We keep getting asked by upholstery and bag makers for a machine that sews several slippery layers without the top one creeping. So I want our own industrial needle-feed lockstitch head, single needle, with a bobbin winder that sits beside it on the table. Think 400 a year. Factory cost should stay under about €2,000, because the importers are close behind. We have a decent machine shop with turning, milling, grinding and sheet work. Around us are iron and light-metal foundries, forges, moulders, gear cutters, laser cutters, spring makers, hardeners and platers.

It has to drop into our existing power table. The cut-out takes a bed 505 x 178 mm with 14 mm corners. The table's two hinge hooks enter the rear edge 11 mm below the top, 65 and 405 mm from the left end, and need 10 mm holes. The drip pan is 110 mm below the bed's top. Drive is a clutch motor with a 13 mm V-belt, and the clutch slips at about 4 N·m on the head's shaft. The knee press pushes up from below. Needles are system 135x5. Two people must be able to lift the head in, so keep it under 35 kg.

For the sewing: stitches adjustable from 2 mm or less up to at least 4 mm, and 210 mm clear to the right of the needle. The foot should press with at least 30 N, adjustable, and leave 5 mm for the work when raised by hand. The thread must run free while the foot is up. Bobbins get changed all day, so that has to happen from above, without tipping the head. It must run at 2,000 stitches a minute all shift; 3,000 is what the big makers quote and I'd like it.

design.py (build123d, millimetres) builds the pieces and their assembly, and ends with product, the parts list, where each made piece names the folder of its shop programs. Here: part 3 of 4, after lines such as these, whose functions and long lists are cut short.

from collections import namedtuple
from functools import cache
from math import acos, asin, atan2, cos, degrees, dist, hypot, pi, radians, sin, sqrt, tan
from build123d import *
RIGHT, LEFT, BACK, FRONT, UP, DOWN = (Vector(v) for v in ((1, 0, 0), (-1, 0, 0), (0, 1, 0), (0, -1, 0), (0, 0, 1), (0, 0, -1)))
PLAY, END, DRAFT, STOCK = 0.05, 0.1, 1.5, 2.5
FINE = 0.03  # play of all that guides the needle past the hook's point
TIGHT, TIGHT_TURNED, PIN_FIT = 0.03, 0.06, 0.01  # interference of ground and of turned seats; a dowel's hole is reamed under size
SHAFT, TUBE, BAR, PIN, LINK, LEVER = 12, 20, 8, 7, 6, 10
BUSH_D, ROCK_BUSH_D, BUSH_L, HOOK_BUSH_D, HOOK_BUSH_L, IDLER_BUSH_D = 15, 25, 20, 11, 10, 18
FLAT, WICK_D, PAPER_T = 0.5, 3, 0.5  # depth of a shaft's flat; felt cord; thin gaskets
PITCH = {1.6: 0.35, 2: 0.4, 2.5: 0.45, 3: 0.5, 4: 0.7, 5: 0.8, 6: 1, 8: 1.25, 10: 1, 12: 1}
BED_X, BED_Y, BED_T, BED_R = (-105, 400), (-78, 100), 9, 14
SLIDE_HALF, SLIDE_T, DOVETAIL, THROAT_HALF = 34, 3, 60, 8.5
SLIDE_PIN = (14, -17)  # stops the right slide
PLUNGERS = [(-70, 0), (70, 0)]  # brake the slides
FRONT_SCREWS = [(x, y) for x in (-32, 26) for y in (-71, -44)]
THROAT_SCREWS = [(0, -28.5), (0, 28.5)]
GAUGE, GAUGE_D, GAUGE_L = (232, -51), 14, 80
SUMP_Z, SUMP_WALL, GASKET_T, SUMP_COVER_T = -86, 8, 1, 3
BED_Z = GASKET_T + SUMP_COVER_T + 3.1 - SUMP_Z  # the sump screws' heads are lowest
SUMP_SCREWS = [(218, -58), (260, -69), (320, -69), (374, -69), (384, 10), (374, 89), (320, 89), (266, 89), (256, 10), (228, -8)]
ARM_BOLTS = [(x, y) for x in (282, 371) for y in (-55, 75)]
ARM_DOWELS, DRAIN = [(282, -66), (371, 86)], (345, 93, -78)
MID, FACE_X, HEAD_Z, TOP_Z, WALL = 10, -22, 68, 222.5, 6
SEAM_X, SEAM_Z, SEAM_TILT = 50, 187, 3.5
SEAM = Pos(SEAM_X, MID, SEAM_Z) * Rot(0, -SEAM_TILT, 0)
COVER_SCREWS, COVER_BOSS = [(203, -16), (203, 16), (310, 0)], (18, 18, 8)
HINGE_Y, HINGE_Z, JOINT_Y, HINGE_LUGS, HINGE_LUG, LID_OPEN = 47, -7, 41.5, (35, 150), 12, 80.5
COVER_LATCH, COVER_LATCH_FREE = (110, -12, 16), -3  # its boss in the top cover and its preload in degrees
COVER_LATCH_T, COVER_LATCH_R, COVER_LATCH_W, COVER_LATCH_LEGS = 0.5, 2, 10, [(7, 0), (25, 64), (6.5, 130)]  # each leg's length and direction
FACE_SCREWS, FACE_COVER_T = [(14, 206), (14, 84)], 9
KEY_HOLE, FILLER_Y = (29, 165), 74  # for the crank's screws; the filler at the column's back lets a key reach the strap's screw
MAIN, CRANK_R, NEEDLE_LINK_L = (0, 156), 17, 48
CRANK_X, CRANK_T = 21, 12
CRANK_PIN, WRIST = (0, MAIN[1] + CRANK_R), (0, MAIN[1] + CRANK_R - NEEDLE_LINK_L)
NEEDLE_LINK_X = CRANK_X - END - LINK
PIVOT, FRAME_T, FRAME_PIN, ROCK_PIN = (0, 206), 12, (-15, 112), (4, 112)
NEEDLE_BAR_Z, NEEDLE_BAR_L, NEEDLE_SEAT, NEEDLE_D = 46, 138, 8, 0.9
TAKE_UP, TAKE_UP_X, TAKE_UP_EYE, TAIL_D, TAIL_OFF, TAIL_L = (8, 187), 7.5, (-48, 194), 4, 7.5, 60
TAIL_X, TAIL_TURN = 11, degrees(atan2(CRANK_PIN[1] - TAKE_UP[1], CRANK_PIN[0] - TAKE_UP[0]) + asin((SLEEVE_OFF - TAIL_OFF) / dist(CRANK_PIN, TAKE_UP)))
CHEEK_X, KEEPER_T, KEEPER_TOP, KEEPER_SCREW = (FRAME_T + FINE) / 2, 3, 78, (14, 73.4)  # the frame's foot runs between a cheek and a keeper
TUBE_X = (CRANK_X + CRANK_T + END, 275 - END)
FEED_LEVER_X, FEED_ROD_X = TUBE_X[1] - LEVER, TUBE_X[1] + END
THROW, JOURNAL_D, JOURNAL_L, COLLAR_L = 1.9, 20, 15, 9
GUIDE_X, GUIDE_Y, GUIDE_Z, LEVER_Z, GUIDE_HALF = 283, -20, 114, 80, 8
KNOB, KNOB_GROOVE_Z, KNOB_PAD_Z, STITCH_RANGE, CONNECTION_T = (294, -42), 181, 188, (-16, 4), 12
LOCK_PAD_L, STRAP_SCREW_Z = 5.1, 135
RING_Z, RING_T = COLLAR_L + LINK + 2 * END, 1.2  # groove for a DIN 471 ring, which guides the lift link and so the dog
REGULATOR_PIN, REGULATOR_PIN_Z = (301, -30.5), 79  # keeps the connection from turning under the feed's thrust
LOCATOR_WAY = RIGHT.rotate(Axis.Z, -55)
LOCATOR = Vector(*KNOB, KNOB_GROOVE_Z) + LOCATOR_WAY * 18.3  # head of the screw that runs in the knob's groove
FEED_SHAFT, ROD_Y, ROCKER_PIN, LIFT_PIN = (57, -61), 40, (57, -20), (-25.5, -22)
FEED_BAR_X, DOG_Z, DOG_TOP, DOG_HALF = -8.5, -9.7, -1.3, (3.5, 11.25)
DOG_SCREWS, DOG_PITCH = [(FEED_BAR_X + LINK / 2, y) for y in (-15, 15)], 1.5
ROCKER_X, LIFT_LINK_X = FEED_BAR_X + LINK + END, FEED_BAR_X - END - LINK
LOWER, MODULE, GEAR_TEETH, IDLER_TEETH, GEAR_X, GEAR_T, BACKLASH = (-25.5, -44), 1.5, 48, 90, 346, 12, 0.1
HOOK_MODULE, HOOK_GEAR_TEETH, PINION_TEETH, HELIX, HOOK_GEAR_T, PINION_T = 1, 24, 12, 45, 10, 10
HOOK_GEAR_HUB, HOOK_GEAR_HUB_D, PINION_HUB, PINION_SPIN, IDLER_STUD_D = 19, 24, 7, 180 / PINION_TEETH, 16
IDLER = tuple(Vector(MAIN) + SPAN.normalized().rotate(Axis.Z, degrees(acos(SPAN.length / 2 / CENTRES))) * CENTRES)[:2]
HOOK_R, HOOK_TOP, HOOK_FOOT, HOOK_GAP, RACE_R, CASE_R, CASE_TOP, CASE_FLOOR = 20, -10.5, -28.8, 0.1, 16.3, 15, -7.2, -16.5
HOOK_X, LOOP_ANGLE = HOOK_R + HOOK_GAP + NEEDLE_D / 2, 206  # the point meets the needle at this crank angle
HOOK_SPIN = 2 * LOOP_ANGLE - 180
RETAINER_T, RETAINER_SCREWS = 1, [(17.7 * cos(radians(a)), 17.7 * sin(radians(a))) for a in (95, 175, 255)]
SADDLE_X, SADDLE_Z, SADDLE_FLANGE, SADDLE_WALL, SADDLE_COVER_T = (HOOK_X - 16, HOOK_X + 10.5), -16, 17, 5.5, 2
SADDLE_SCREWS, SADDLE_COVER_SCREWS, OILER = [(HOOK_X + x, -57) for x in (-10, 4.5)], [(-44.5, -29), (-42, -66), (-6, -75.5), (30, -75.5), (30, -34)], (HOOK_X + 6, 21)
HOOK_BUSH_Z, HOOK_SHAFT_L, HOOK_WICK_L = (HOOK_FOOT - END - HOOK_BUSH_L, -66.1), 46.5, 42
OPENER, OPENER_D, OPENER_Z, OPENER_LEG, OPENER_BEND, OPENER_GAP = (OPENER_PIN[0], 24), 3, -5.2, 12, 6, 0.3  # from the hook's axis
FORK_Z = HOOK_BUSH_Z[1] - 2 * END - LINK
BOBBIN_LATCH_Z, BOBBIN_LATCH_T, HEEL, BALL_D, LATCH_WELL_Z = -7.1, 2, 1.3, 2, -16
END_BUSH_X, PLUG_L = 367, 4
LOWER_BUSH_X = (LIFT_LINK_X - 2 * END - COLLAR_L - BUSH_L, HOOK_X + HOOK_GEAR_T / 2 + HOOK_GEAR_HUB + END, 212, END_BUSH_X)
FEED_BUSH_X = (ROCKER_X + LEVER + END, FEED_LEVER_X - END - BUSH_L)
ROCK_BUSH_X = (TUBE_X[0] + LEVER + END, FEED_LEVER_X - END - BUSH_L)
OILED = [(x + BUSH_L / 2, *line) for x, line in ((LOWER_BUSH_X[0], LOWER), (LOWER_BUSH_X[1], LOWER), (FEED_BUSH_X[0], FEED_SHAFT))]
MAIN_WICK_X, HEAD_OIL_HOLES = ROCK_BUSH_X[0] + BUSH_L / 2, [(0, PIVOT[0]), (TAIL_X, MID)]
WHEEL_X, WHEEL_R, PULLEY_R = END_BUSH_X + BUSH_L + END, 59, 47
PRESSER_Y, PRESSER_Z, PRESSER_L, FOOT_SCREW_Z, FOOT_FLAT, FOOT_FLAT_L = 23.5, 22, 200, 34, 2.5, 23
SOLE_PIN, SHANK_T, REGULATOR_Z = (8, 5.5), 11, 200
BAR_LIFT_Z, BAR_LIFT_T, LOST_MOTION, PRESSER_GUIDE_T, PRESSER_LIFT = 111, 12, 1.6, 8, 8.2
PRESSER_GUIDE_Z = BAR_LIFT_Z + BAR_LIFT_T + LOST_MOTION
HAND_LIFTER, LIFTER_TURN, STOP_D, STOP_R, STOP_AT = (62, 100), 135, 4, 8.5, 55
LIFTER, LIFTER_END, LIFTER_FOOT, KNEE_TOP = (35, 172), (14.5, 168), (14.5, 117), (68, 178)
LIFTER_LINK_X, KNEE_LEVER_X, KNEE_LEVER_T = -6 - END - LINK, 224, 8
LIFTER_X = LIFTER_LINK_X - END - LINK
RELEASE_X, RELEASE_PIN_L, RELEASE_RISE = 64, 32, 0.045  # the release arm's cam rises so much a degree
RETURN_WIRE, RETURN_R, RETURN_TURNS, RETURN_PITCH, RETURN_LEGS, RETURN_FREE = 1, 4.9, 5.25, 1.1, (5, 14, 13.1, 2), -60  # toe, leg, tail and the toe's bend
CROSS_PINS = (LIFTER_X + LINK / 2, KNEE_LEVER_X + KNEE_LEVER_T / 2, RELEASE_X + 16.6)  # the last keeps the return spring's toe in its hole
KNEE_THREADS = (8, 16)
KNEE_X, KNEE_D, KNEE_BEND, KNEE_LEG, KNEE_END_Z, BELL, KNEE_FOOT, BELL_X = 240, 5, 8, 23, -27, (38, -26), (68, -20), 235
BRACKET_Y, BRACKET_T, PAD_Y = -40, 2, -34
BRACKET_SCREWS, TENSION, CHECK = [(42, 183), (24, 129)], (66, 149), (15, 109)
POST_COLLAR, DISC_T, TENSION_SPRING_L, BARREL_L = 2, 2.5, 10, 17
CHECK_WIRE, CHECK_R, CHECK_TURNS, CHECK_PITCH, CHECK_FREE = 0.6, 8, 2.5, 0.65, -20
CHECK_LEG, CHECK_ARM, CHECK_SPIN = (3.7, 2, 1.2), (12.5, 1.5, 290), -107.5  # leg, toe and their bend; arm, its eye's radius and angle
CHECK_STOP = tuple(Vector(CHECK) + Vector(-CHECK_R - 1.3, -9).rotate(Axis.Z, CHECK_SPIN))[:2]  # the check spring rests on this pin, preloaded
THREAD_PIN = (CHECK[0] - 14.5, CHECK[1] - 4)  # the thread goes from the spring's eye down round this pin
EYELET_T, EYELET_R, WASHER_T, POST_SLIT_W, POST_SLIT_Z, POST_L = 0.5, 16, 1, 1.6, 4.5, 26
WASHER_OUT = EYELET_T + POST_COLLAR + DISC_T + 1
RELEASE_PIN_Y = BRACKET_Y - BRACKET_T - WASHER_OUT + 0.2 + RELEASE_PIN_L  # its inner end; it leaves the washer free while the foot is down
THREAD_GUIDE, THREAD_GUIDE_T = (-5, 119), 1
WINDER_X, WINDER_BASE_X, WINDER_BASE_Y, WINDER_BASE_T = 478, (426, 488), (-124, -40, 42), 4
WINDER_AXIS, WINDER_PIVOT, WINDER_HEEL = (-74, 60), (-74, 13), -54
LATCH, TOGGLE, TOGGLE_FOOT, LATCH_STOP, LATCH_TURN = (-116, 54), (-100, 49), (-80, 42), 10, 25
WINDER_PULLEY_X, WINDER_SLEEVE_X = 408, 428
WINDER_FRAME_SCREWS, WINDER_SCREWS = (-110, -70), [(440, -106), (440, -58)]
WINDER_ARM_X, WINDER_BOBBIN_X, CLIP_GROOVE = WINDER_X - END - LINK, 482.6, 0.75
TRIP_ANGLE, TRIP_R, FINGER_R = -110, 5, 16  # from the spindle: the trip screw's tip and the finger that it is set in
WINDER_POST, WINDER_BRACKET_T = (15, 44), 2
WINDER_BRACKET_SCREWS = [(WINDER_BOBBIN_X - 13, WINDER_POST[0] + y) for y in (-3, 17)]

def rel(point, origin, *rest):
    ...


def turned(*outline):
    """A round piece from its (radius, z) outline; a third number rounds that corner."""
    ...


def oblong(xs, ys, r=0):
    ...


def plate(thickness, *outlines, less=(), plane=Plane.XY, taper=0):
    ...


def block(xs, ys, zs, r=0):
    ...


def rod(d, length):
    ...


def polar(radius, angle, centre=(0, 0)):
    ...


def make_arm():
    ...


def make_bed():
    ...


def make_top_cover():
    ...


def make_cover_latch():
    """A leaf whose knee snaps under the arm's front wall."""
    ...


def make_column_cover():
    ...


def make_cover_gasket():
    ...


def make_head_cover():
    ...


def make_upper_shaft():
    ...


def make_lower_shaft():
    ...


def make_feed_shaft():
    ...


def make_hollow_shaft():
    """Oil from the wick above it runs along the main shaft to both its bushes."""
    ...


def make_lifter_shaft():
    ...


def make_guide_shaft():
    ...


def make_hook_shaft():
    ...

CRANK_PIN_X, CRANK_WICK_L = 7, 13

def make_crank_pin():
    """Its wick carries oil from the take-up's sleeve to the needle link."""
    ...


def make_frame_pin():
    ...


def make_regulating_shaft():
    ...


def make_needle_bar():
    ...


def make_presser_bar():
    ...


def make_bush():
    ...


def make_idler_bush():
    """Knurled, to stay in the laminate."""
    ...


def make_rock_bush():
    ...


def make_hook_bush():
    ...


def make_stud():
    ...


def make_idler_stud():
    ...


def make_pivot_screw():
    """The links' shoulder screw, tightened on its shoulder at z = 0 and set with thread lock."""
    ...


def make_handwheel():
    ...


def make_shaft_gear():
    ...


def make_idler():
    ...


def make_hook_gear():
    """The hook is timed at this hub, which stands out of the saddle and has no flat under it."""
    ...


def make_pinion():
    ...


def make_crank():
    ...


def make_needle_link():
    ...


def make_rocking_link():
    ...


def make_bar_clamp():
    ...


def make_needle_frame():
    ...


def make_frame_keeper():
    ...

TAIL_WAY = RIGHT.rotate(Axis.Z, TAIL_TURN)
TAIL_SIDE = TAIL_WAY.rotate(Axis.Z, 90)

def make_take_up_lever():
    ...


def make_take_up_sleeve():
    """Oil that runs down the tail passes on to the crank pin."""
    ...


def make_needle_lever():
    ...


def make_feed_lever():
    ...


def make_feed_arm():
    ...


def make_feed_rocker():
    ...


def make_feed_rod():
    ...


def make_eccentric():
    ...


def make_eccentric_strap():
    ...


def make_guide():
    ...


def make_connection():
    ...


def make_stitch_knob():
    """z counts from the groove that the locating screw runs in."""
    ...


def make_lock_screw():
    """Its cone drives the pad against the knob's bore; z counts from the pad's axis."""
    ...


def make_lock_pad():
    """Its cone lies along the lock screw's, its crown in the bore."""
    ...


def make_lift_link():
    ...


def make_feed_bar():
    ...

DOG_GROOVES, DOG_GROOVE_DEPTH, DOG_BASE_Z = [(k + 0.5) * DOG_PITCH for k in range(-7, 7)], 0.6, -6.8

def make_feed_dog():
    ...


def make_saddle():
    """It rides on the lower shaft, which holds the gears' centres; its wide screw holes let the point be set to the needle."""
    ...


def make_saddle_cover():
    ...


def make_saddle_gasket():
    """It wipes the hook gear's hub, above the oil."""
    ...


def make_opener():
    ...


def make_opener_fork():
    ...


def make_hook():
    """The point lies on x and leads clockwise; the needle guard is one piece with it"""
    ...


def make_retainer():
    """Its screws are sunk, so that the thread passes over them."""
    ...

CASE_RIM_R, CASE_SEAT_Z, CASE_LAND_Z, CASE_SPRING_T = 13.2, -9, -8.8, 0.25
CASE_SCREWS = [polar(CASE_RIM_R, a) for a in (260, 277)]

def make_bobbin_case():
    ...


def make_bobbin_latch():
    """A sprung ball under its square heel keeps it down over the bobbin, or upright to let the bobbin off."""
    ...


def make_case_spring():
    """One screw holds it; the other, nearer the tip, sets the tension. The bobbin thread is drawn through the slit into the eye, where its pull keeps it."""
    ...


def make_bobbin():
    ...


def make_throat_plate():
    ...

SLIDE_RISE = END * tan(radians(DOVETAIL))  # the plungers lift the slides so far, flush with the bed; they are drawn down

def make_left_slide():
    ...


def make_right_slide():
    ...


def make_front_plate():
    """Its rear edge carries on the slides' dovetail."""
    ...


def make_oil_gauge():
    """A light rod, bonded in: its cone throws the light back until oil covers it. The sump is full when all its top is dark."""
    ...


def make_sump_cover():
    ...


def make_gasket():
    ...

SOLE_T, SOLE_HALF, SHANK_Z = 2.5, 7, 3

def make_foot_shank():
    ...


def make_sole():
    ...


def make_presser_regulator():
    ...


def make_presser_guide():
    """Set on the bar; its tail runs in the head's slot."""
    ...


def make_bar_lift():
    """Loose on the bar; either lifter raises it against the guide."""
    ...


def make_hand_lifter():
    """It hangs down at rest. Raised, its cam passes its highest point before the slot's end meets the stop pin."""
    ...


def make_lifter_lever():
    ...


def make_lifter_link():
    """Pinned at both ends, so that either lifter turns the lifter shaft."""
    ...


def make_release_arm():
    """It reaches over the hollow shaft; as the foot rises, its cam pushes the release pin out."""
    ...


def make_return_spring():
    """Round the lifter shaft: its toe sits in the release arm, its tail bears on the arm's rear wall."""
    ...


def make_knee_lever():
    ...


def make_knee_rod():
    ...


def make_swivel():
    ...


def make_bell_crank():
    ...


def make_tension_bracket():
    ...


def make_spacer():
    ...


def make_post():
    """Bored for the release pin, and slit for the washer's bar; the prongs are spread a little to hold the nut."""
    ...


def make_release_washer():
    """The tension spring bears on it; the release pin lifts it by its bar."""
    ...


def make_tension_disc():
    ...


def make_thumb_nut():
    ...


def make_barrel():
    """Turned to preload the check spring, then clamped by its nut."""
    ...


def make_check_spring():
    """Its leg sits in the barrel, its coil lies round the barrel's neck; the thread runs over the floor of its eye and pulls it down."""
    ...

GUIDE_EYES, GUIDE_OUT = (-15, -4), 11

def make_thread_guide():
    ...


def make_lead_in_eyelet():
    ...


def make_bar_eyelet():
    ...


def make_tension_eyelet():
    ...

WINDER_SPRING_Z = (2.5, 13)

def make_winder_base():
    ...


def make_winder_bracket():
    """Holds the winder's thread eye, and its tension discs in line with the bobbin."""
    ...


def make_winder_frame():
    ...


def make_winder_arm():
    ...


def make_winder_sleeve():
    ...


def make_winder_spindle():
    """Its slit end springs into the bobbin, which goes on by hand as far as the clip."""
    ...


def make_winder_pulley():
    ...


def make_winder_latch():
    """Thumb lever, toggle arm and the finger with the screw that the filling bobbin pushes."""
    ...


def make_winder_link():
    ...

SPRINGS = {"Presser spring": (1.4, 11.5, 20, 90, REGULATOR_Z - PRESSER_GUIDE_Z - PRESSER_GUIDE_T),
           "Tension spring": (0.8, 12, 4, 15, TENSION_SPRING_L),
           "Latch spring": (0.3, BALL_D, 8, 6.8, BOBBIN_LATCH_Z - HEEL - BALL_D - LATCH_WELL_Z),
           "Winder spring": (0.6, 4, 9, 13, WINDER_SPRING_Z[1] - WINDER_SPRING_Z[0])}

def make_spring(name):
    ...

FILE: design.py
# Bought parts
@cache
def screw(kind, d, length):
    """kind: "set" ISO 4026, "sunk" ISO 10642, "flat" ISO 7046, "pan" ISO 7045, "cap" ISO 4762."""
    r = d / 2
    pan_r, pan_h = {1.6: (1.6, 1.3), 2.5: (2.5, 2.1), 3: (2.8, 2.4), 4: (4, 3.1)}.get(d, (d, d))
    head = {"set": [(r, 0)], "sunk": [(r, -0.62 * d), (1.12 * d, 0)], "flat": [(r, -0.44 * d), (0.94 * d, 0)],
            "pan": [(r, 0), (pan_r, 0), (pan_r, 0.45 * pan_h), (0.6 * pan_r, pan_h)], "cap": [(r, 0), (0.85 * d, 0), (0.85 * d, d)]}[kind]
    with BuildPart() as piece:
        add(turned((0, -length), (0.78 * r, -length), (r, 0.11 * d - length), *head, (0, head[-1][1])))
        with BuildSketch(Plane.XY.offset(head[-1][1])):
            if kind in ("pan", "flat"):
                Rectangle(pan_r, 0.2 * d), Rectangle(0.2 * d, pan_r)
            else:
                RegularPolygon(0.29 * d if kind == "set" else 0.36 * d, 6)
        extrude(amount=-0.4 * d, mode=Mode.SUBTRACT)
    return piece.part


def plunger():
    """Its ball, at z = 0, is drawn pressed in."""
    with BuildPart() as piece:
        add(turned((0, -13), (2.5, -13), (2.5, -1.5), (2, -1), (0, -1)))
        with Locations((0, 0, -1.5)):
            Sphere(1.5)
        add(block((-3, 3), (-0.4, 0.4), (-13, -11.8)), mode=Mode.SUBTRACT)
    return piece.part


def wick(length):
    return Cylinder(WICK_D / 2, length, align=(Align.CENTER, Align.CENTER, Align.MIN))


def oiler():
    return turned((0, -6), (2.5, -6), (2.5, 0), (1.25, 0), (1.25, -0.5), (0, -0.1))


def core_plug():
    r = (BUSH_D + TIGHT) / 2
    return turned((0, 0), (r - 0.5, 0), (r, 0.5), (r, PLUG_L), (r - 0.8, PLUG_L), (r - 0.8, 0.8), (0, 0.8))


def headed_pin():
    return turned((0, -8), (0.8, -8), (1, -7.6), (1, 0), (1.8, 0), (1.8, 0.5), (0.9, 1.3), (0, 1.3))


def ring():
    return plate(RING_T, Circle(12), less=[Circle(9.5), oblong((-1.5, 1.5), (-13, 0))])


def nut(height):
    return plate(height, RegularPolygon(4, 6, major_radius=False), less=[Circle(2.5)])


def clip(groove, d, thickness):
    return plate(thickness, Circle(d / 2), less=[Circle(groove / 2), oblong((-0.43 * groove, 0.43 * groove), (0, d))])


def make_needle():
    """System 135x5: shank 2.0, 33.9 from the butt, at z = 0, to the eye."""
    # Its scarf and long groove aren't drawn
    with BuildPart() as needle:
        add(turned((0, 0), (1, 0), (1, -11), (NEEDLE_D / 2, -14), (NEEDLE_D / 2, -35.5), (0.05, -38.8), (0, -38.8)))
        add(block((-1, 1), (-0.17, 0.17), (-35, -33.9)), mode=Mode.SUBTRACT)
    return needle.part

def at(x, y, z, way=UP, spin=0):
    """A place on the machine: the piece's z points along way."""
    return Location(Plane((x, y, z + BED_Z), x_dir=UP.cross(way) if abs(way.Z) < 0.9 else RIGHT, z_dir=way)) * Rot(0, 0, spin)


def along(x, point=(0, 0), spin=0):
    return at(x, *point, RIGHT, spin)


def front(point, out=0, spin=0):
    """A place on the tension bracket, out from its face."""
    return at(point[0], BRACKET_Y - BRACKET_T - out, point[1], FRONT, spin)


def grubs(place, piece, d, length=None):
    """The piece's set screws of this size, each with its tip on the shaft."""
    length = length or d
    return [place * Location(Plane(b.grips - b.along * length, z_dir=-b.along)) * screw("set", d, length) for b in piece.bores if b.grips and b.d == d]


def meshed(spin, a, b, teeth_a, teeth_b):
    """How far the gear at b is turned to mesh with the gear at a."""
    line = degrees(atan2(b[1] - a[1], b[0] - a[0]))
    return (line + 180 - (180 + (spin - line) * teeth_a) / teeth_b) % (360 / teeth_b)


if __name__ == "__main__":
    bed, seam, pivot_screw, bush = at(0, 0, 0), at(0, 0, 0) * SEAM, make_pivot_screw(), make_bush()
    idler_spin = meshed(0, MAIN, IDLER, GEAR_TEETH, IDLER_TEETH)
    lower_spin = meshed(idler_spin, IDLER, LOWER, IDLER_TEETH, GEAR_TEETH) - 90
    crank, wheel, upper_gear, lower_gear = along(CRANK_X, MAIN), along(WHEEL_X, MAIN, -90), along(GEAR_X, MAIN, -90), along(GEAR_X, LOWER, lower_spin)
    feed_eccentric, lift_eccentric = at(FEED_ROD_X + JOURNAL_L + COLLAR_L, *MAIN, LEFT), along(LIFT_LINK_X - END - COLLAR_L, LOWER)
    hook_gear, pinion, hook = at(HOOK_X + HOOK_GEAR_T / 2, *LOWER, LEFT), at(HOOK_X, 0, LOWER[1] - PINION_T / 2, UP, PINION_SPIN), at(HOOK_X, 0, 0, UP, HOOK_SPIN)
    needle_lever, feed_lever, feed_arm, rocker = along(TUBE_X[0], MAIN), along(FEED_LEVER_X, MAIN), along(FEED_LEVER_X, FEED_SHAFT), along(ROCKER_X, FEED_SHAFT)
    strap, connection, clamp = along(GUIDE_X - 6, (0, MAIN[1] - THROW)), at(*KNOB, GUIDE_Z - CONNECTION_T / 2), along(0, WRIST)
    presser_guide, knee_lever, pulley = at(0, PRESSER_Y, PRESSER_GUIDE_Z), along(KNEE_LEVER_X, LIFTER), along(WINDER_PULLEY_X, WINDER_AXIS)
    idler_x, nut_out, column_top = GEAR_X + GEAR_T / 2 - 12, WASHER_OUT + WASHER_T + TENSION_SPRING_L, seam * Pos(0, 0, PAPER_T)
    lead_in = column_top * Pos(*COVER_SCREWS[0], COVER_BOSS[0] + PAD_Y - BRACKET_Y)
    cover_latch, release_arm, check = seam * Pos(COVER_LATCH) * Rot(180, 0, 0), along(RELEASE_X, LIFTER), front(CHECK, POST_COLLAR, CHECK_SPIN)
    return_spring, fork = along(RELEASE_X + LINK + RETURN_LEGS[3] + 0.5, LIFTER), at(HOOK_X + OPENER[0], OPENER[1], FORK_Z)
    posts = [front(TENSION, EYELET_T), front(CHECK), along(WINDER_BOBBIN_X, WINDER_POST)]
    winder_spring_z, ball_z, trip_way = POST_COLLAR + DISC_T + 1, BOBBIN_LATCH_Z - HEEL - BALL_D / 2, BACK.rotate(Axis.X, TRIP_ANGLE)
    assembly = Compound(children=[
        bed * make_bed(),  # Bed
        bed * make_arm(),  # Arm
        *[at(*p, -BED_T, DOWN) * screw("cap", 6, 20) for p in ARM_BOLTS],  # Arm bolt
        *[at(*p, -8) * rod(6, 16) for p in ARM_DOWELS],  # Arm dowel
        *[at(*p, BACK) * screw("set", 10, 8) for p in (DRAIN, (GUIDE_X, FILLER_Y, STRAP_SCREW_Z))],  # Oil plug
        along(END_BUSH_X + BUSH_L - PLUG_L + 0.5, LOWER) * core_plug(),  # Shaft plug
        at(FACE_X, MID, 0, LEFT) * make_head_cover(),  # Head cover
        *[at(FACE_X - FACE_COVER_T, *p, LEFT) * screw("sunk", 4, 16) for p in FACE_SCREWS],  # Head cover screw
        seam * make_top_cover(),  # Top cover
        *[seam * Pos(u + s * 6 - 12, HINGE_Y, HINGE_Z) * Rot(0, 90, 0) * rod(4, 24) for u, s in zip(HINGE_LUGS, (-1, 1))],  # Hinge pin
        cover_latch * make_cover_latch(),  # Cover latch
        cover_latch * Pos(0, 0, COVER_LATCH_T) * screw("pan", 3, 6),  # Cover latch screw
        seam * make_cover_gasket(),  # Cover gasket
        column_top * make_column_cover(),  # Column cover
        lead_in * Pos(0, 0, 1) * screw("pan", 4, 35),  # Eyelet screw
        column_top * Pos(*COVER_SCREWS[1], COVER_BOSS[1]) * screw("pan", 4, 25),  # Cover screw
        column_top * Pos(*COVER_SCREWS[2], COVER_BOSS[2]) * screw("pan", 4, 16),  # Cover end screw
        lead_in * Pos(0, -8.5) * make_lead_in_eyelet(),  # Lead-in eyelet
        at(0, 0, SUMP_Z - GASKET_T) * make_gasket(),  # Gasket
        at(0, 0, SUMP_Z - GASKET_T - SUMP_COVER_T) * make_sump_cover(),  # Sump cover
        *[at(*p, SUMP_Z - GASKET_T - SUMP_COVER_T, DOWN) * screw("pan", 4, 10) for p in SUMP_SCREWS],  # Sump screw
        at(*GAUGE, 0, DOWN) * make_oil_gauge(),  # Oil gauge
        bed * make_left_slide(),  # Left slide
        bed * make_right_slide(),  # Right slide
        at(*SLIDE_PIN, -SLIDE_RISE, DOWN) * rod(3, 6),  # Slide pin
        *[at(*p, -SLIDE_T) * plunger() for p in PLUNGERS],  # Slide plunger
        bed * make_throat_plate(),  # Throat plate
        bed * make_front_plate(),  # Front plate
        *[at(*p, 0) * screw("sunk", 3, 8) for p in FRONT_SCREWS + THROAT_SCREWS],  # Plate screw
        *[along(x, LOWER) * bush for x in (*LOWER_BUSH_X[:3], END_BUSH_X - PLUG_L)],  # Bush
        *[along(x, FEED_SHAFT) * bush for x in FEED_BUSH_X],  # Bush
        *[along(x, MAIN) * bush for x in (END_BUSH_X, TUBE_X[0], TUBE_X[1] - BUSH_L)],  # Bush
        along(idler_x, IDLER) * make_idler_bush(),  # Idler bush
        *[along(x, MAIN) * make_rock_bush() for x in ROCK_BUSH_X],  # Rock bush
        *[at(x, y, z - SHAFT / 2, DOWN) * wick(6) for x, y, z in OILED],  # Bush wick
        at(MAIN_WICK_X, MAIN[0], MAIN[1] + TUBE / 2) * wick(18),  # Main wick
        along(CRANK_X, MAIN, -90) * make_upper_shaft(),  # Upper shaft
        wheel * make_handwheel(),  # Handwheel
        *grubs(wheel, make_handwheel(), 6, 10),  # Handwheel screw
        crank * make_crank(),  # Crank
        *grubs(crank, make_crank(), 6),  # Crank screw
        along(CRANK_PIN_X, CRANK_PIN, 90) * make_crank_pin(),  # Crank pin
        along(CRANK_PIN_X, CRANK_PIN) * wick(CRANK_WICK_L),  # Crank wick
        *grubs(crank, make_crank(), 4),  # Crank pin screw
        *[place * make_shaft_gear() for place in (upper_gear, lower_gear)],  # Shaft gear
        *[s for place in (upper_gear, lower_gear) for s in grubs(place, make_shaft_gear(), 6)],  # Gear screw
        along(GEAR_X, IDLER, idler_spin) * make_idler(),  # Idler
        along(idler_x, IDLER) * make_idler_stud(),  # Idler stud
        along(idler_x - 1.22, IDLER) * clip(9, 18.5, 1.1),  # Idler clip
        along(LOWER_BUSH_X[0], LOWER, lower_spin) * make_lower_shaft(),  # Lower shaft
        *[place * make_eccentric() for place in (feed_eccentric, lift_eccentric)],  # Eccentric
        *[s for place in (feed_eccentric, lift_eccentric) for s in grubs(place, make_eccentric(), 5)],  # Eccentric screw
        lift_eccentric * Pos(0, -THROW, RING_Z) * ring(),  # Lift ring
        along(NEEDLE_LINK_X, CRANK_PIN) * make_needle_link(),  # Needle link
        along(-FRAME_T / 2, PIVOT) * make_needle_frame(),  # Needle frame
        along(-FRAME_T / 2, FRAME_PIN) * make_frame_pin(),  # Frame pin
        along(-CHEEK_X - KEEPER_T) * make_frame_keeper(),  # Frame keeper
        at(-CHEEK_X - KEEPER_T, *KEEPER_SCREW, LEFT) * screw("pan", 3, 8),  # Keeper screw
        *[along(x, p) * make_stud() for x, p in ((-FRAME_T / 2 - END, PIVOT), (TAKE_UP_X - END, TAKE_UP))],  # Stud
        *grubs(bed, make_arm(), 5, 10),  # Stud screw
        at(0, 0, NEEDLE_BAR_Z) * make_needle_bar(),  # Needle bar
        clamp * make_bar_clamp(),  # Bar clamp
        *grubs(clamp, make_bar_clamp(), 5),  # Bar clamp screw
        at(0, 0, NEEDLE_BAR_Z + NEEDLE_SEAT) * make_needle(),  # Needle
        at(5, 0, NEEDLE_BAR_Z + 6, RIGHT) * screw("pan", 2.5, 4),  # Needle screw
        at(0, -(BAR - FINE) / 2, NEEDLE_BAR_Z, FRONT) * make_bar_eyelet(),  # Bar eyelet
        at(0, -(BAR - FINE) / 2 - 0.5, NEEDLE_BAR_Z + 12, FRONT) * screw("pan", 2.5, 5),  # Bar eyelet screw
        along(TAKE_UP_X, TAKE_UP) * make_take_up_lever(),  # Take-up lever
        along(TAIL_X, TAKE_UP) * Location(Plane(TAIL_SIDE * TAIL_OFF - TAIL_WAY * 7, z_dir=TAIL_WAY)) * rod(TAIL_D, TAIL_L),  # Take-up tail
        along(NEEDLE_LINK_X - END - 8, CRANK_PIN) * make_take_up_sleeve(),  # Take-up sleeve
        needle_lever * make_hollow_shaft(),  # Hollow shaft
        needle_lever * make_needle_lever(),  # Needle lever
        feed_lever * make_feed_lever(),  # Feed lever
        feed_arm * make_feed_arm(),  # Feed arm
        rocker * make_feed_rocker(),  # Feed rocker
        *grubs(needle_lever, make_needle_lever(), 6),  # Lever screw
        *grubs(feed_lever, make_feed_lever(), 6),  # Lever screw
        *grubs(feed_arm, make_feed_arm(), 6),  # Lever screw
        *grubs(rocker, make_feed_rocker(), 6),  # Lever screw
        along(TUBE_X[0] - END - LINK, ROCK_PIN) * make_rocking_link(),  # Rocking link
        at(TUBE_X[0], *ROCK_PIN, LEFT) * pivot_screw,  # Pivot screw-1
        strap * make_eccentric_strap(),  # Eccentric strap
        *grubs(strap, make_eccentric_strap(), 4),  # Strap screw
        at(GUIDE_X, GUIDE_Y, MAIN[1] - THROW + 9, DOWN) * make_guide_shaft(),  # Guide shaft
        *[at(GUIDE_X, GUIDE_Y, z, way) * make_guide() for z, way in ((GUIDE_Z, RIGHT), (LEVER_Z, LEFT))],  # Guide
        connection * make_connection(),  # Connection
        *grubs(connection, make_connection(), 5),  # Connection screw
        at(*KNOB, GUIDE_Z - 36) * make_regulating_shaft(),  # Regulating shaft
        at(*REGULATOR_PIN, REGULATOR_PIN_Z) * rod(6, 55),  # Regulator pin
        at(*KNOB, KNOB_GROOVE_Z) * make_stitch_knob(),  # Stitch knob
        at(*KNOB, KNOB_PAD_Z) * make_lock_screw(),  # Lock screw
        at(KNOB[0] + SHAFT / 2 - LOCK_PAD_L, KNOB[1], KNOB_PAD_Z, RIGHT) * make_lock_pad(),  # Lock pad
        at(*LOCATOR, LOCATOR_WAY) * screw("sunk", 4, 14),  # Locating screw
        along(FEED_ROD_X, (ROD_Y, MAIN[1])) * make_feed_rod(),  # Feed rod
        along(TUBE_X[1], (ROD_Y, MAIN[1])) * pivot_screw,  # Pivot screw-2
        along(TUBE_X[1], (ROD_Y, FEED_SHAFT[1])) * pivot_screw,  # Pivot screw-3
        rocker * make_feed_shaft(),  # Feed shaft
        along(FEED_BAR_X) * make_feed_bar(),  # Feed bar
        at(ROCKER_X, *ROCKER_PIN, LEFT) * pivot_screw,  # Pivot screw-4
        along(LIFT_LINK_X, (LOWER[0], LOWER[1] - THROW)) * make_lift_link(),  # Lift link
        at(FEED_BAR_X, *LIFT_PIN, LEFT) * pivot_screw,  # Pivot screw-5
        bed * make_feed_dog(),  # Feed dog
        *[at(*p, DOG_BASE_Z) * screw("sunk", 3, 8) for p in DOG_SCREWS],  # Dog screw
        along(SADDLE_X[0]) * make_saddle(),  # Saddle
        *[at(*p, SADDLE_Z - SADDLE_FLANGE, DOWN) * screw("cap", 5, 25) for p in SADDLE_SCREWS],  # Saddle screw
        along(SADDLE_X[1]) * make_saddle_gasket(),  # Saddle gasket
        along(SADDLE_X[1] + PAPER_T) * make_saddle_cover(),  # Saddle cover
        *[along(SADDLE_X[1] + PAPER_T + SADDLE_COVER_T, p) * screw("pan", 3, 8) for p in SADDLE_COVER_SCREWS],  # Saddle cover screw
        at(*OILER, HOOK_BUSH_Z[0] + HOOK_BUSH_L) * oiler(),  # Oiler
        *[at(HOOK_X, 0, z) * make_hook_bush() for z in HOOK_BUSH_Z],  # Hook bush
        at(HOOK_X, 0, HOOK_BUSH_Z[1], UP, PINION_SPIN) * make_hook_shaft(),  # Hook shaft
        at(HOOK_X, 0, HOOK_BUSH_Z[1] + HOOK_SHAFT_L, DOWN) * wick(HOOK_WICK_L),  # Hook wick
        hook_gear * make_hook_gear(),  # Hook gear
        *grubs(hook_gear, make_hook_gear(), 6),  # Hook gear screw
        pinion * make_pinion(),  # Pinion
        *grubs(pinion, make_pinion(), 4),  # Pinion screw

        fork * make_opener_fork(),  # Opener fork
        *grubs(fork, make_opener_fork(), 3),  # Fork screw

        fork * Pos(0, 0, OPENER_Z - FORK_Z) * make_opener(),  # Opener
        hook * make_hook(),  # Hook
        *grubs(hook, make_hook(), 4),  # Hook screw
        hook * Pos(0, 0, HOOK_TOP) * make_retainer(),  # Retainer
        *[hook * Pos(*p, HOOK_TOP + RETAINER_T) * screw("flat", 1.6, 4) for p in RETAINER_SCREWS],  # Retainer screw
        at(HOOK_X, 0, 0) * make_bobbin_case(),  # Bobbin case
        at(HOOK_X, 0, CASE_SEAT_Z) * make_case_spring(),  # Case spring
        *[at(HOOK_X + x, y, CASE_SEAT_Z + CASE_SPRING_T) * screw("pan", 1.6, 3) for x, y in CASE_SCREWS],  # Case screw
        at(HOOK_X, BOBBIN_LATCH_T / 2, BOBBIN_LATCH_Z, FRONT) * make_bobbin_latch(),  # Bobbin latch
        at(HOOK_X, -2.5, BOBBIN_LATCH_Z, BACK) * turned((0, 0), (0.5, 0), (0.5, 5), (0, 5)),  # Latch pin
        at(HOOK_X, 0, ball_z) * Sphere(BALL_D / 2),  # Latch ball
        at(HOOK_X, 0, LATCH_WELL_Z) * make_spring("Latch spring"),  # Latch spring
        *[place * make_bobbin() for place in (at(HOOK_X, 0, CASE_FLOOR), along(WINDER_BOBBIN_X, WINDER_AXIS))],  # Bobbin
        at(0, PRESSER_Y, PRESSER_Z) * make_presser_bar(),  # Presser bar
        at(0, PRESSER_Y, BAR_LIFT_Z) * make_bar_lift(),  # Bar lift
        presser_guide * make_presser_guide(),  # Presser guide
        *grubs(presser_guide, make_presser_guide(), 5),  # Presser guide screw
        presser_guide * Pos(0, 0, PRESSER_GUIDE_T) * make_spring("Presser spring"),  # Presser spring
        at(0, PRESSER_Y, REGULATOR_Z) * make_presser_regulator(),  # Presser regulator
        along(-SHANK_T / 2) * make_foot_shank(),  # Foot shank
        at(0, PRESSER_Y + FOOT_FLAT + 4, FOOT_SCREW_Z, BACK) * screw("pan", 3, 10),  # Foot screw
        bed * make_sole(),  # Sole
        along(-SOLE_HALF, SOLE_PIN) * rod(2, 2 * SOLE_HALF),  # Sole pin
        along(-LINK / 2, HAND_LIFTER) * make_hand_lifter(),  # Hand lifter
        at(LINK / 2 + END, *HAND_LIFTER, LEFT) * pivot_screw,  # Pivot screw-6
        along(-LINK / 2, polar(STOP_R, STOP_AT, HAND_LIFTER)) * rod(STOP_D, 16),  # Lifter stop pin
        along(LIFTER_X, LIFTER) * make_lifter_shaft(),  # Lifter shaft
        along(LIFTER_X, LIFTER) * make_lifter_lever(),  # Lifter lever
        *[at(x, LIFTER[0], LIFTER[1] - 7) * rod(3, 14) for x in CROSS_PINS],  # Cross pin
        along(LIFTER_LINK_X, LIFTER_END) * make_lifter_link(),  # Lifter link
        at(LIFTER_LINK_X, *LIFTER_END, LEFT) * pivot_screw,  # Pivot screw-7
        release_arm * make_release_arm(),  # Release arm
        *grubs(release_arm, make_release_arm(), 4),  # Release arm screw
        return_spring * make_return_spring(),  # Return spring
        knee_lever * make_knee_lever(),  # Knee lever
        at(KNEE_X, *KNEE_TOP) * make_knee_rod(),  # Knee rod
        at(KNEE_LEVER_X - END, *KNEE_TOP, LEFT) * nut(6.2),  # Rod nut
        at(KNEE_X, KNEE_FOOT[0], KNEE_FOOT[1] + 5) * nut(2.7),  # Jam nut
        at(KNEE_X, *KNEE_FOOT, LEFT) * make_swivel(),  # Swivel
        along(BELL_X - END - LINK, BELL) * make_bell_crank(),  # Bell crank
        at(BELL_X, *BELL, LEFT) * pivot_screw,  # Pivot screw-8
        front((0, 0), -BRACKET_T) * make_tension_bracket(),  # Tension bracket
        *[at(x, PAD_Y, z, FRONT) * make_spacer() for x, z in BRACKET_SCREWS],  # Spacer
        column_top * Pos(*COVER_SCREWS[0], COVER_BOSS[0]) * make_spacer(),  # Spacer
        *[front(p) * screw("pan", 4, 14) for p in BRACKET_SCREWS],  # Bracket screw
        front(TENSION) * Pos(0, -EYELET_R) * make_tension_eyelet(),  # Tension eyelet
        *[place * make_post() for place in posts],  # Post
        *[place * Pos(0, 0, -BRACKET_T - 2.7) * nut(2.7) for place in (front(TENSION), *posts[1:])],  # Post nut
        *[place * Pos(0, 0, POST_COLLAR + DISC_T) * Rot(a, 0, 0) * make_tension_disc() for place in posts[::2] for a in (180, 0)],  # Tension disc
        at(TENSION[0], RELEASE_PIN_Y, TENSION[1], FRONT) * rod(2, RELEASE_PIN_L),  # Release pin
        front(TENSION, WASHER_OUT) * make_release_washer(),  # Release washer
        *[place * make_spring("Tension spring") for place in (front(TENSION, WASHER_OUT + WASHER_T), posts[2] * Pos(0, 0, winder_spring_z))],  # Tension spring
        *[place * make_thumb_nut() for place in (front(TENSION, nut_out), front(CHECK, BARREL_L), posts[2] * Pos(0, 0, winder_spring_z + TENSION_SPRING_L))],  # Thumb nut
        check * make_check_spring(),  # Check spring
        front(CHECK_STOP, -BRACKET_T) * rod(2, 6),  # Spring stop pin
        front(THREAD_PIN, 8 - BRACKET_T) * headed_pin(),  # Thread pin
        check * make_barrel(),  # Barrel
        at(THREAD_GUIDE[0], PAD_Y, THREAD_GUIDE[1] + 6, FRONT, 180) * make_thread_guide(),  # Thread guide
        at(THREAD_GUIDE[0], PAD_Y - THREAD_GUIDE_T, THREAD_GUIDE[1], FRONT) * screw("pan", 3, 6),  # Guide screw
        bed * make_winder_base(),  # Winder base
        along(WINDER_X) * make_winder_frame(),  # Winder frame
        *[at(WINDER_X + LINK / 2, y, 0, DOWN) * screw("sunk", 3, 8) for y in WINDER_FRAME_SCREWS],  # Winder frame screw
        along(WINDER_ARM_X) * make_winder_arm(),  # Winder arm
        at(WINDER_X, *WINDER_PIVOT, LEFT) * pivot_screw,  # Pivot screw-9
        at(WINDER_ARM_X + LINK / 2, WINDER_HEEL, WINDER_SPRING_Z[0]) * make_spring("Winder spring"),  # Winder spring
        along(WINDER_SLEEVE_X, WINDER_AXIS) * make_winder_sleeve(),  # Winder sleeve
        pulley * make_winder_spindle(),  # Winder spindle
        along(WINDER_BOBBIN_X - CLIP_GROOVE + 0.03, WINDER_AXIS, 180) * clip(4, 9, 0.7),  # Spindle clip
        pulley * make_winder_pulley(),  # Winder pulley
        *grubs(pulley, make_winder_pulley(), 4),  # Winder pulley screw
        along(WINDER_X + LINK + END, LATCH) * make_winder_latch(),  # Winder latch
        along(WINDER_X + LINK, LATCH) * pivot_screw,  # Pivot screw-10
        along(WINDER_X, polar(LATCH_STOP, -90, LATCH)) * rod(4, 12),  # Latch stop pin
        along(WINDER_X, TOGGLE) * make_winder_link(),  # Winder link
        at(WINDER_X + LINK + END, *TOGGLE, LEFT) * pivot_screw,  # Pivot screw-11
        at(WINDER_X, *TOGGLE_FOOT, LEFT) * pivot_screw,  # Pivot screw-12
        at(WINDER_X + 1.5 * LINK + END, *polar(TRIP_R + 16, TRIP_ANGLE, WINDER_AXIS), trip_way) * screw("set", 4, 16),  # Trip screw
        at(WINDER_BOBBIN_X, WINDER_POST[0], WINDER_BASE_T, UP, 90) * make_winder_bracket(),  # Winder bracket
        *[at(*p, WINDER_BASE_T + WINDER_BRACKET_T) * screw("pan", 3, 6) for p in WINDER_BRACKET_SCREWS],  # Winder bracket screw
        at(LIFTER_LINK_X + LINK + END, *LIFTER_FOOT, LEFT) * pivot_screw,  # Pivot screw-13
    ])

    IRON, BRONZE, TURNING, SHEET, C45, SHAFTING, CASE, WIRE = ("cast iron", "phosphor bronze", "free-cutting steel 11SMnPb30", "steel DC01", "steel C45", "hardened shaft steel",
                                                               "case-hardening steel 16MnCr5", "spring steel")
    GREY, BLACK, BRIGHT = "#b4b2b0 paint", "blackened steel", "steel"
    MADE = {(IRON, "#77757a paint"): ["Bed"], (IRON, GREY): ["Arm"], (IRON, "cast iron"): ["Saddle"], (IRON, "chrome"): ["Handwheel"],
            ("aluminium A356", GREY): ["Head cover", "Top cover", "Column cover"], ("aluminium 6061-T6", "black paint"): ["Winder pulley"],
            (SHAFTING, BRIGHT): ["Upper shaft", "Lower shaft", "Feed shaft", "Lifter shaft", "Guide shaft", "Hook shaft", "Crank pin", "Needle bar", "Presser bar"],
            (BRONZE, "bronze"): ["Bush", "Idler bush", "Frame keeper", "Lock pad", "Rock bush", "Hook bush", "Needle link", "Rocking link", "Lift link", "Take-up sleeve", "Eccentric strap", "Guide", "Winder sleeve", "Opener fork"],
            (C45, BRIGHT): ["Hollow shaft", "Regulating shaft", "Frame pin", "Idler stud", "Shaft gear", "Crank", "Bar clamp", "Needle frame", "Needle lever", "Feed lever", "Feed arm",
                            "Feed rocker", "Feed rod", "Feed bar", "Connection", "Presser guide", "Bar lift", "Lifter lever", "Lifter link", "Knee lever", "Bell crank", "Release arm", "Bobbin latch"],
            (C45, BLACK): ["Left slide", "Right slide", "Front plate", "Foot shank", "Hand lifter", "Take-up lever", "Knee rod", "Winder base", "Winder frame", "Winder arm", "Winder latch", "Winder link"],
            ("alloy steel 42CrMo4", BRIGHT): ["Winder spindle"], (CASE, BRIGHT): ["Eccentric", "Hook gear", "Pinion", "Hook", "Bobbin case", "Feed dog", "Throat plate", "Sole", "Stud", "Pivot screw"],
            (TURNING, BLACK): ["Presser regulator", "Stitch knob", "Lock screw", "Spacer", "Barrel", "Swivel", "Bobbin"], (TURNING, "nickel"): ["Post", "Thumb nut", "Tension disc"],
            (SHEET, BLACK): ["Tension bracket", "Sump cover", "Thread guide", "Lead-in eyelet", "Bar eyelet", "Tension eyelet", "Release washer", "Saddle cover", "Winder bracket"],
            (WIRE, BRIGHT): [*SPRINGS, "Check spring", "Case spring", "Retainer", "Return spring", "Cover latch", "Opener"],
            ("phenolic laminate", "brown plastic"): ["Idler"], ("cork", "cork"): ["Gasket", "Cover gasket", "Saddle gasket"], ("acrylic", "clear"): ["Oil gauge"]}
    BOUGHT = {"ISO4026 M3x3": ["Fork screw"], "ISO4026 M4x4": ["Crank pin screw", "Strap screw", "Winder pulley screw", "Pinion screw", "Hook screw", "Release arm screw"], "ISO10642 M4x14": ["Locating screw"],
              "ISO4026 M5x5": ["Eccentric screw", "Bar clamp screw", "Connection screw", "Presser guide screw"], "ISO4026 M5x10": ["Stud screw"],
              "ISO4026 M6x6": ["Crank screw", "Gear screw", "Lever screw", "Hook gear screw"], "ISO4026 M6x10": ["Handwheel screw"], "ISO4762 M5x25": ["Saddle screw"],
              "ISO10642 M3x8": ["Plate screw", "Dog screw", "Winder frame screw"], "ISO10642 M4x16": ["Head cover screw"], "ISO4762 M6x20": ["Arm bolt"], "ISO2338 6x16": ["Arm dowel"], "BALL 2": ["Latch ball"],
              "ISO7045 M1.6x3": ["Case screw"], "ISO7045 M2.5x4": ["Needle screw"], "ISO7045 M2.5x5": ["Bar eyelet screw"], "ISO7045 M3x10": ["Foot screw"],
              "ISO7045 M3x6": ["Guide screw", "Cover latch screw", "Winder bracket screw"], "ISO7045 M3x8": ["Keeper screw", "Saddle cover screw"],
              "ISO7045 M4x10": ["Sump screw"], "ISO7045 M4x14": ["Bracket screw"], "ISO7045 M4x16": ["Cover end screw"], "ISO7045 M4x25": ["Cover screw"], "ISO7045 M4x35": ["Eyelet screw"],
              "ISO2338 2x6": ["Spring stop pin"], "ISO2338 2x14": ["Sole pin"], "ISO2338 3x6": ["Slide pin"], "ISO2338 3x14": ["Cross pin"], "ISO2338 4x12": ["Latch stop pin"],
              "ISO4035 M5": ["Post nut", "Jam nut"], "ISO7040 M5": ["Rod nut"], "DIN6799 4": ["Spindle clip"], "DIN6799 9": ["Idler clip"]}
    pieces = {name: {"folder": name.lower().replace(" ", "_").replace("-", "_"), "material": material, "finish": finish} for (material, finish), names in MADE.items() for name in names}
    pieces |= {name: {"bought": part} for part, names in BOUGHT.items() for name in names}
    pieces["Needle"] = {"bought": "sewing machine needle 135x5 Nm 90", "material": "tool steel O1", "finish": "chrome", "grams": 0.5}
    male = lambda d, z0, z1: [{"male": True, "d": d, "pitch": PITCH[d], "from": [0, 0, z0], "to": [0, 0, z1]}]
    pieces["Retainer screw"] = {"bought": "countersunk screw ISO 7046 M1.6 x 4", "material": "cold-heading steel C10C", "finish": BRIGHT, "grams": 0.07, "threads": male(1.6, -0.7, -4)}
    pieces["Slide plunger"] = {"bought": "ball spring plunger M5 x 12, 10 N, with thread lock", "material": TURNING, "finish": BLACK, "grams": 1.2, "threads": male(5, -1, -13)}
    for name, d, length in (("Hinge pin", 4, 24), ("Lifter stop pin", STOP_D, 16), ("Regulator pin", 6, 55), ("Take-up tail", TAIL_D, TAIL_L), ("Release pin", 2, RELEASE_PIN_L)):
        pieces[name] = {"bought": f"hardened dowel ISO 8734 {d} x {length}", "material": "bearing steel 100Cr6", "finish": BRIGHT, "grams": round(0.0062 * d * d * length, 1)}
    for name, length in (("Bush wick", 6), ("Main wick", 18), ("Crank wick", CRANK_WICK_L), ("Hook wick", HOOK_WICK_L)):
        pieces[name] = {"bought": f"felt wick cord {WICK_D} x {length}", "material": "felt", "finish": "white felt", "grams": round(0.002 * length, 2)}
    for name, part, material, grams in (("Oil plug", "taper screw plug DIN 906 M10x1", TURNING, 3.5), ("Shaft plug", "core plug DIN 443 15", SHEET, 2), ("Oiler", "ball oiler DIN 3410 F 5 x 6", "brass C360", 0.7),
                                        ("Trip screw", "oval-point set screw M4 x 16, with thread lock", "bolt steel 23MnB4", 1.2), ("Thread pin", "hardened round-head grooved pin ISO 8746 2 x 8", C45, 0.3),
                                        ("Latch pin", "spring pin ISO 8752 1 x 5", WIRE, 0.02), ("Lift ring", "circlip DIN 471 20 x 1.2", WIRE, 1.3)):
        pieces[name] = {"bought": part, "material": material, "finish": "brass" if "brass" in material else BRIGHT, "grams": grams}
    pieces["Oil plug"]["threads"], pieces["Trip screw"]["threads"] = male(10, 0, -8), male(4, 0, -16)
    for name in ("Check spring", "Case spring", "Cover latch"):
        pieces[name]["flexible"] = True
    for name, piece in (("Pivot screw", pivot_screw), ("Stitch knob", make_stitch_knob()), ("Lock screw", make_lock_screw()), ("Post", make_post()), ("Presser regulator", make_presser_regulator())):
        pieces[name]["threads"] = [t for thread in piece.threads for t in male(*thread)]
    pieces["Knee rod"]["threads"] = [{"male": True, "d": 5, "pitch": 0.8, "from": a, "to": b} for a, b in (([-KNEE_LEG, 0, 0], [KNEE_THREADS[0] - KNEE_LEG, 0, 0]), ([0, 0, KNEE_END_Z - KNEE_TOP[1]], [0, 0, KNEE_END_Z - KNEE_TOP[1] + KNEE_THREADS[1]]))]
    for name in ("Arm", "Bed", "Needle lever", "Feed lever", "Feed arm", "Feed rocker", "Feed bar", "Regulating shaft", "Stitch knob", "Lifter link", "Bar lift", "Swivel", "Thumb nut", "Winder frame", "Winder latch", "Winder link"):
        bores = [b for b in globals()["make_" + pieces[name]["folder"]]().bores if b.kind == "tap"]
        pieces[name].setdefault("threads", []).extend({"male": False, "d": b.d, "pitch": PITCH[b.d], "from": Vector(b.at), "to": Vector(b.at) + b.along * b.depth} for b in bores)

    def copies(names):
        """"Crank, Bush-2" stands for Crank-1 and Bush-2."""
        return [n if n[-1].isdigit() or n[0] == "@" else n + "-1" for n in names.split(", ")]

    def point(x, p):
        return [x, p[0], p[1] + BED_Z]

    def hinge(body, on, x, p, axis=RIGHT, **more):
        return {"name": body, "type": "hinge", "on": on, "moves": body, "at": point(x, p), "axis": axis, **more}

    def slide(body, on, x, p, axis, **more):
        return hinge(body, on, x, p, axis, type="slide", **more)

    def loop(a, b, x, p, axis=RIGHT, **more):
        return {"between": [a, b], "at": point(x, p), "axis": axis, **more}

    def put(names, *moves):
        way = {} if not moves else {"path": moves} if len(moves) > 1 else {"from": moves[0].normalized(), "travel": moves[0].length}
        return {"put": copies(names), **way}

    def group(name, first, *steps):
        return {"group": name, "steps": [put(first), *steps]}

    def every(name, count):
        return ", ".join(f"{name}-{k + 1}" for k in range(count))

    def started(host, screws, way):
        """A hub with its set screw started in it."""
        return group(host, host, put(screws, way * 25))

    tail_way, mesh_way = Vector(0, TAIL_WAY.X, TAIL_WAY.Y), Vector(0, *rel(IDLER, MAIN)).normalized()

    lengthways, upward = RIGHT.rotate(Axis.Y, -SEAM_TILT), UP.rotate(Axis.Y, -SEAM_TILT)

    lid = (seam * Pos(HINGE_LUGS[0], HINGE_Y, HINGE_Z)).position
    leaf_root = polar(1.5, COVER_LATCH_LEGS[1][1], (COVER_LATCH_LEGS[0][0], COVER_LATCH_T / 2))
    gap, coil, guide_y, guide_z = EYELET_T + POST_COLLAR + DISC_T, POST_COLLAR + 1.3, PAD_Y - GUIDE_OUT, THREAD_GUIDE[1] + 6
    thread = [["frame", p] for p in (
        (lead_in * Pos(0, -8.5, 7)).position, *[front(polar(3, a, TENSION), gap).position for a in (110, 190)], front(polar(EYELET_R, -90, TENSION), gap).position,
        *[front(polar(9.4, a, CHECK), coil).position for a in (-60, -100, -140, -180)], (check * Pos(CHECK_ARM[1] - CHECK_R, -CHECK_ARM[0], 0.3)).position,
        front(polar(1.3, -100, THREAD_PIN), 4.5).position, point(THREAD_GUIDE[0] - GUIDE_EYES[0], (guide_y, guide_z)))]
    thread += [["take-up", point(TAKE_UP_X + 1.2, TAKE_UP_EYE)], ["frame", point(THREAD_GUIDE[0] - GUIDE_EYES[1], (guide_y, guide_z))],
               ["needle bar", point(0, (-BAR / 2 - 2.7, NEEDLE_BAR_Z))], ["needle bar", point(0, (0, NEEDLE_BAR_Z + NEEDLE_SEAT - 34.5))]]
    product = {
        "name": "Needle-feed lockstitch sewing machine", "yearly": 400, "pieces": pieces,
        # The bed lies in the table's cut-out and tips back on the table's two hinge hooks
        "stands": False, "mounted": copies("Bed, Winder base"), "part_of": "power table with clutch motor, belt and knee press",
        "bodies": {name: copies(names) for name, names in {
            "frame": "Bed, Arm",
            "handwheel": "Upper shaft, Handwheel, Handwheel screw, Handwheel screw-2, Crank, Crank screw, Crank screw-2, Crank pin, Crank wick, Crank pin screw, Shaft gear, Gear screw, Gear screw-2, Eccentric, Eccentric screw",
            "idler": "Idler, Idler bush",
            "lower shaft": "Lower shaft, Shaft gear-2, Gear screw-3, Gear screw-4, Eccentric-2, Eccentric screw-2, Lift ring, Hook gear, Hook gear screw, Hook gear screw-2",
            "hook": "Hook shaft, Hook wick, Pinion, Pinion screw, Pinion screw-2, Hook, Hook screw, Hook screw-2, Retainer, " + every("Retainer screw", 3),
            "opener": "Opener, Opener fork, Fork screw", "case": "Bobbin case, Case spring, Case screw, Case screw-2, Latch pin, Latch spring", "bobbin latch": "Bobbin latch", "latch ball": "Latch ball",
            "needle link": "Needle link", "needle frame": "Needle frame, Frame pin",
            "needle bar": "Needle bar, Bar clamp, Bar clamp screw, Needle, Needle screw, Bar eyelet, Bar eyelet screw",
            "take-up": "Take-up lever, Take-up tail", "sleeve": "Take-up sleeve",
            "rock shaft": "Hollow shaft, Bush-8, Bush-9, Needle lever, Feed lever, Lever screw, Lever screw-2, Pivot screw, Pivot screw-2", "rocking link": "Rocking link",
            "guide shaft": "Eccentric strap, Strap screw, Guide shaft", "upper guide": "Guide", "lower guide": "Guide-2",
            "regulator": "Regulating shaft, Connection, Connection screw", "stitch knob": "Stitch knob, Lock pad", "lock": "Lock screw",
            "feed rod": "Feed rod", "feed shaft": "Feed shaft, Feed arm, Feed rocker, Lever screw-3, Lever screw-4, Pivot screw-3, Pivot screw-4",
            "feed bar": "Feed bar, Pivot screw-5, Feed dog, Dog screw, Dog screw-2", "lift link": "Lift link",
            "presser": "Presser bar, Presser guide, Presser guide screw, Foot shank, Foot screw, Sole pin", "bar lift": "Bar lift, Pivot screw-13", "sole": "Sole",
            "hand lifter": "Hand lifter", "pressure": "Presser regulator", "tension": "Thumb nut", "release pin": "Release pin", "release": "Release washer", "winder tension": "Thumb nut-3",
            "lifter shaft": "Lifter shaft, Lifter lever, Cross pin, Knee lever, Cross pin-2, Cross pin-3, Release arm, Release arm screw", "lifter link": "Lifter link, Pivot screw-7",
            "knee rod": "Knee rod, Rod nut, Jam nut, Swivel", "bell crank": "Bell crank",
            "top cover": "Top cover, Cover latch, Cover latch screw", "left slide": "Left slide", "right slide": "Right slide, Slide pin", "bobbin": "Bobbin",
            "winder arm": "Winder arm, Winder sleeve", "winder": "Winder spindle, Spindle clip, Winder pulley, Winder pulley screw, Bobbin-2",
            "winder latch": "Winder latch, Pivot screw-11, Trip screw", "winder link": "Winder link, Pivot screw-12"}.items()},
        # Set screws and pivot screws are fitted with thread lock and the arm's foot with sealant, which no join names
        "joins": [[*copies(pair), "press"] for pair in (
            *[f"Bush-{k}, Bed" for k in range(1, 7)], "Bush-7, Arm", "Bush-8, Hollow shaft", "Bush-9, Hollow shaft", "Idler bush, Idler", "Rock bush, Arm", "Rock bush-2, Arm",
            "Hook bush, Saddle", "Hook bush-2, Saddle", "Idler stud, Arm", "Regulator pin, Arm", "Hinge pin, Arm", "Hinge pin-2, Arm", "Lifter stop pin, Arm", "Frame pin, Needle frame",
            "Take-up tail, Take-up lever", "Sole pin, Foot shank", "Spring stop pin, Tension bracket", "Slide pin, Right slide", "Cross pin, Lifter lever", "Cross pin, Lifter shaft",
            "Cross pin-2, Knee lever", "Cross pin-2, Lifter shaft", "Cross pin-3, Lifter shaft", "Winder sleeve, Winder arm", "Latch stop pin, Winder frame", "Arm dowel, Bed", "Arm dowel-2, Bed", "Shaft plug, Bed", "Oiler, Saddle",
            "Thread pin, Tension bracket", "Latch pin, Bobbin case", *[f"Bush wick-{k + 1}, Bed" for k in range(len(OILED))], "Main wick, Arm", "Crank wick, Crank pin", "Hook wick, Hook shaft")]
        + [[*copies("Oil gauge, Bed"), "glue"], [*copies("Lift ring, Eccentric-2"), "snap"],
           [*copies("Bobbin-2, Winder spindle"), "press"]],  # the slit spindle springs into the bobbin, which comes off by hand
        "joints": [
            hinge("handwheel", "frame", WHEEL_X, MAIN), hinge("idler", "frame", GEAR_X, IDLER), hinge("lower shaft", "frame", GEAR_X, LOWER), hinge("hook", "frame", HOOK_X, (0, LOWER[1]), UP),
            hinge("stitch knob", "frame", KNOB[0], (KNOB[1], KNOB_GROOVE_Z), DOWN, range=[z / PITCH[8] * 360 for z in STITCH_RANGE], after={"lock": 180}, holds_by=copies("Lock pad, Arm")),
            hinge("lock", "stitch knob", KNOB[0], (KNOB[1], KNOB_PAD_Z + 10), UP, type="screw", pitch=PITCH[5], range=[0, 18 * 360], comes_out=True),
            slide("regulator", "frame", KNOB[0], (KNOB[1], GUIDE_Z), UP, range=STITCH_RANGE),
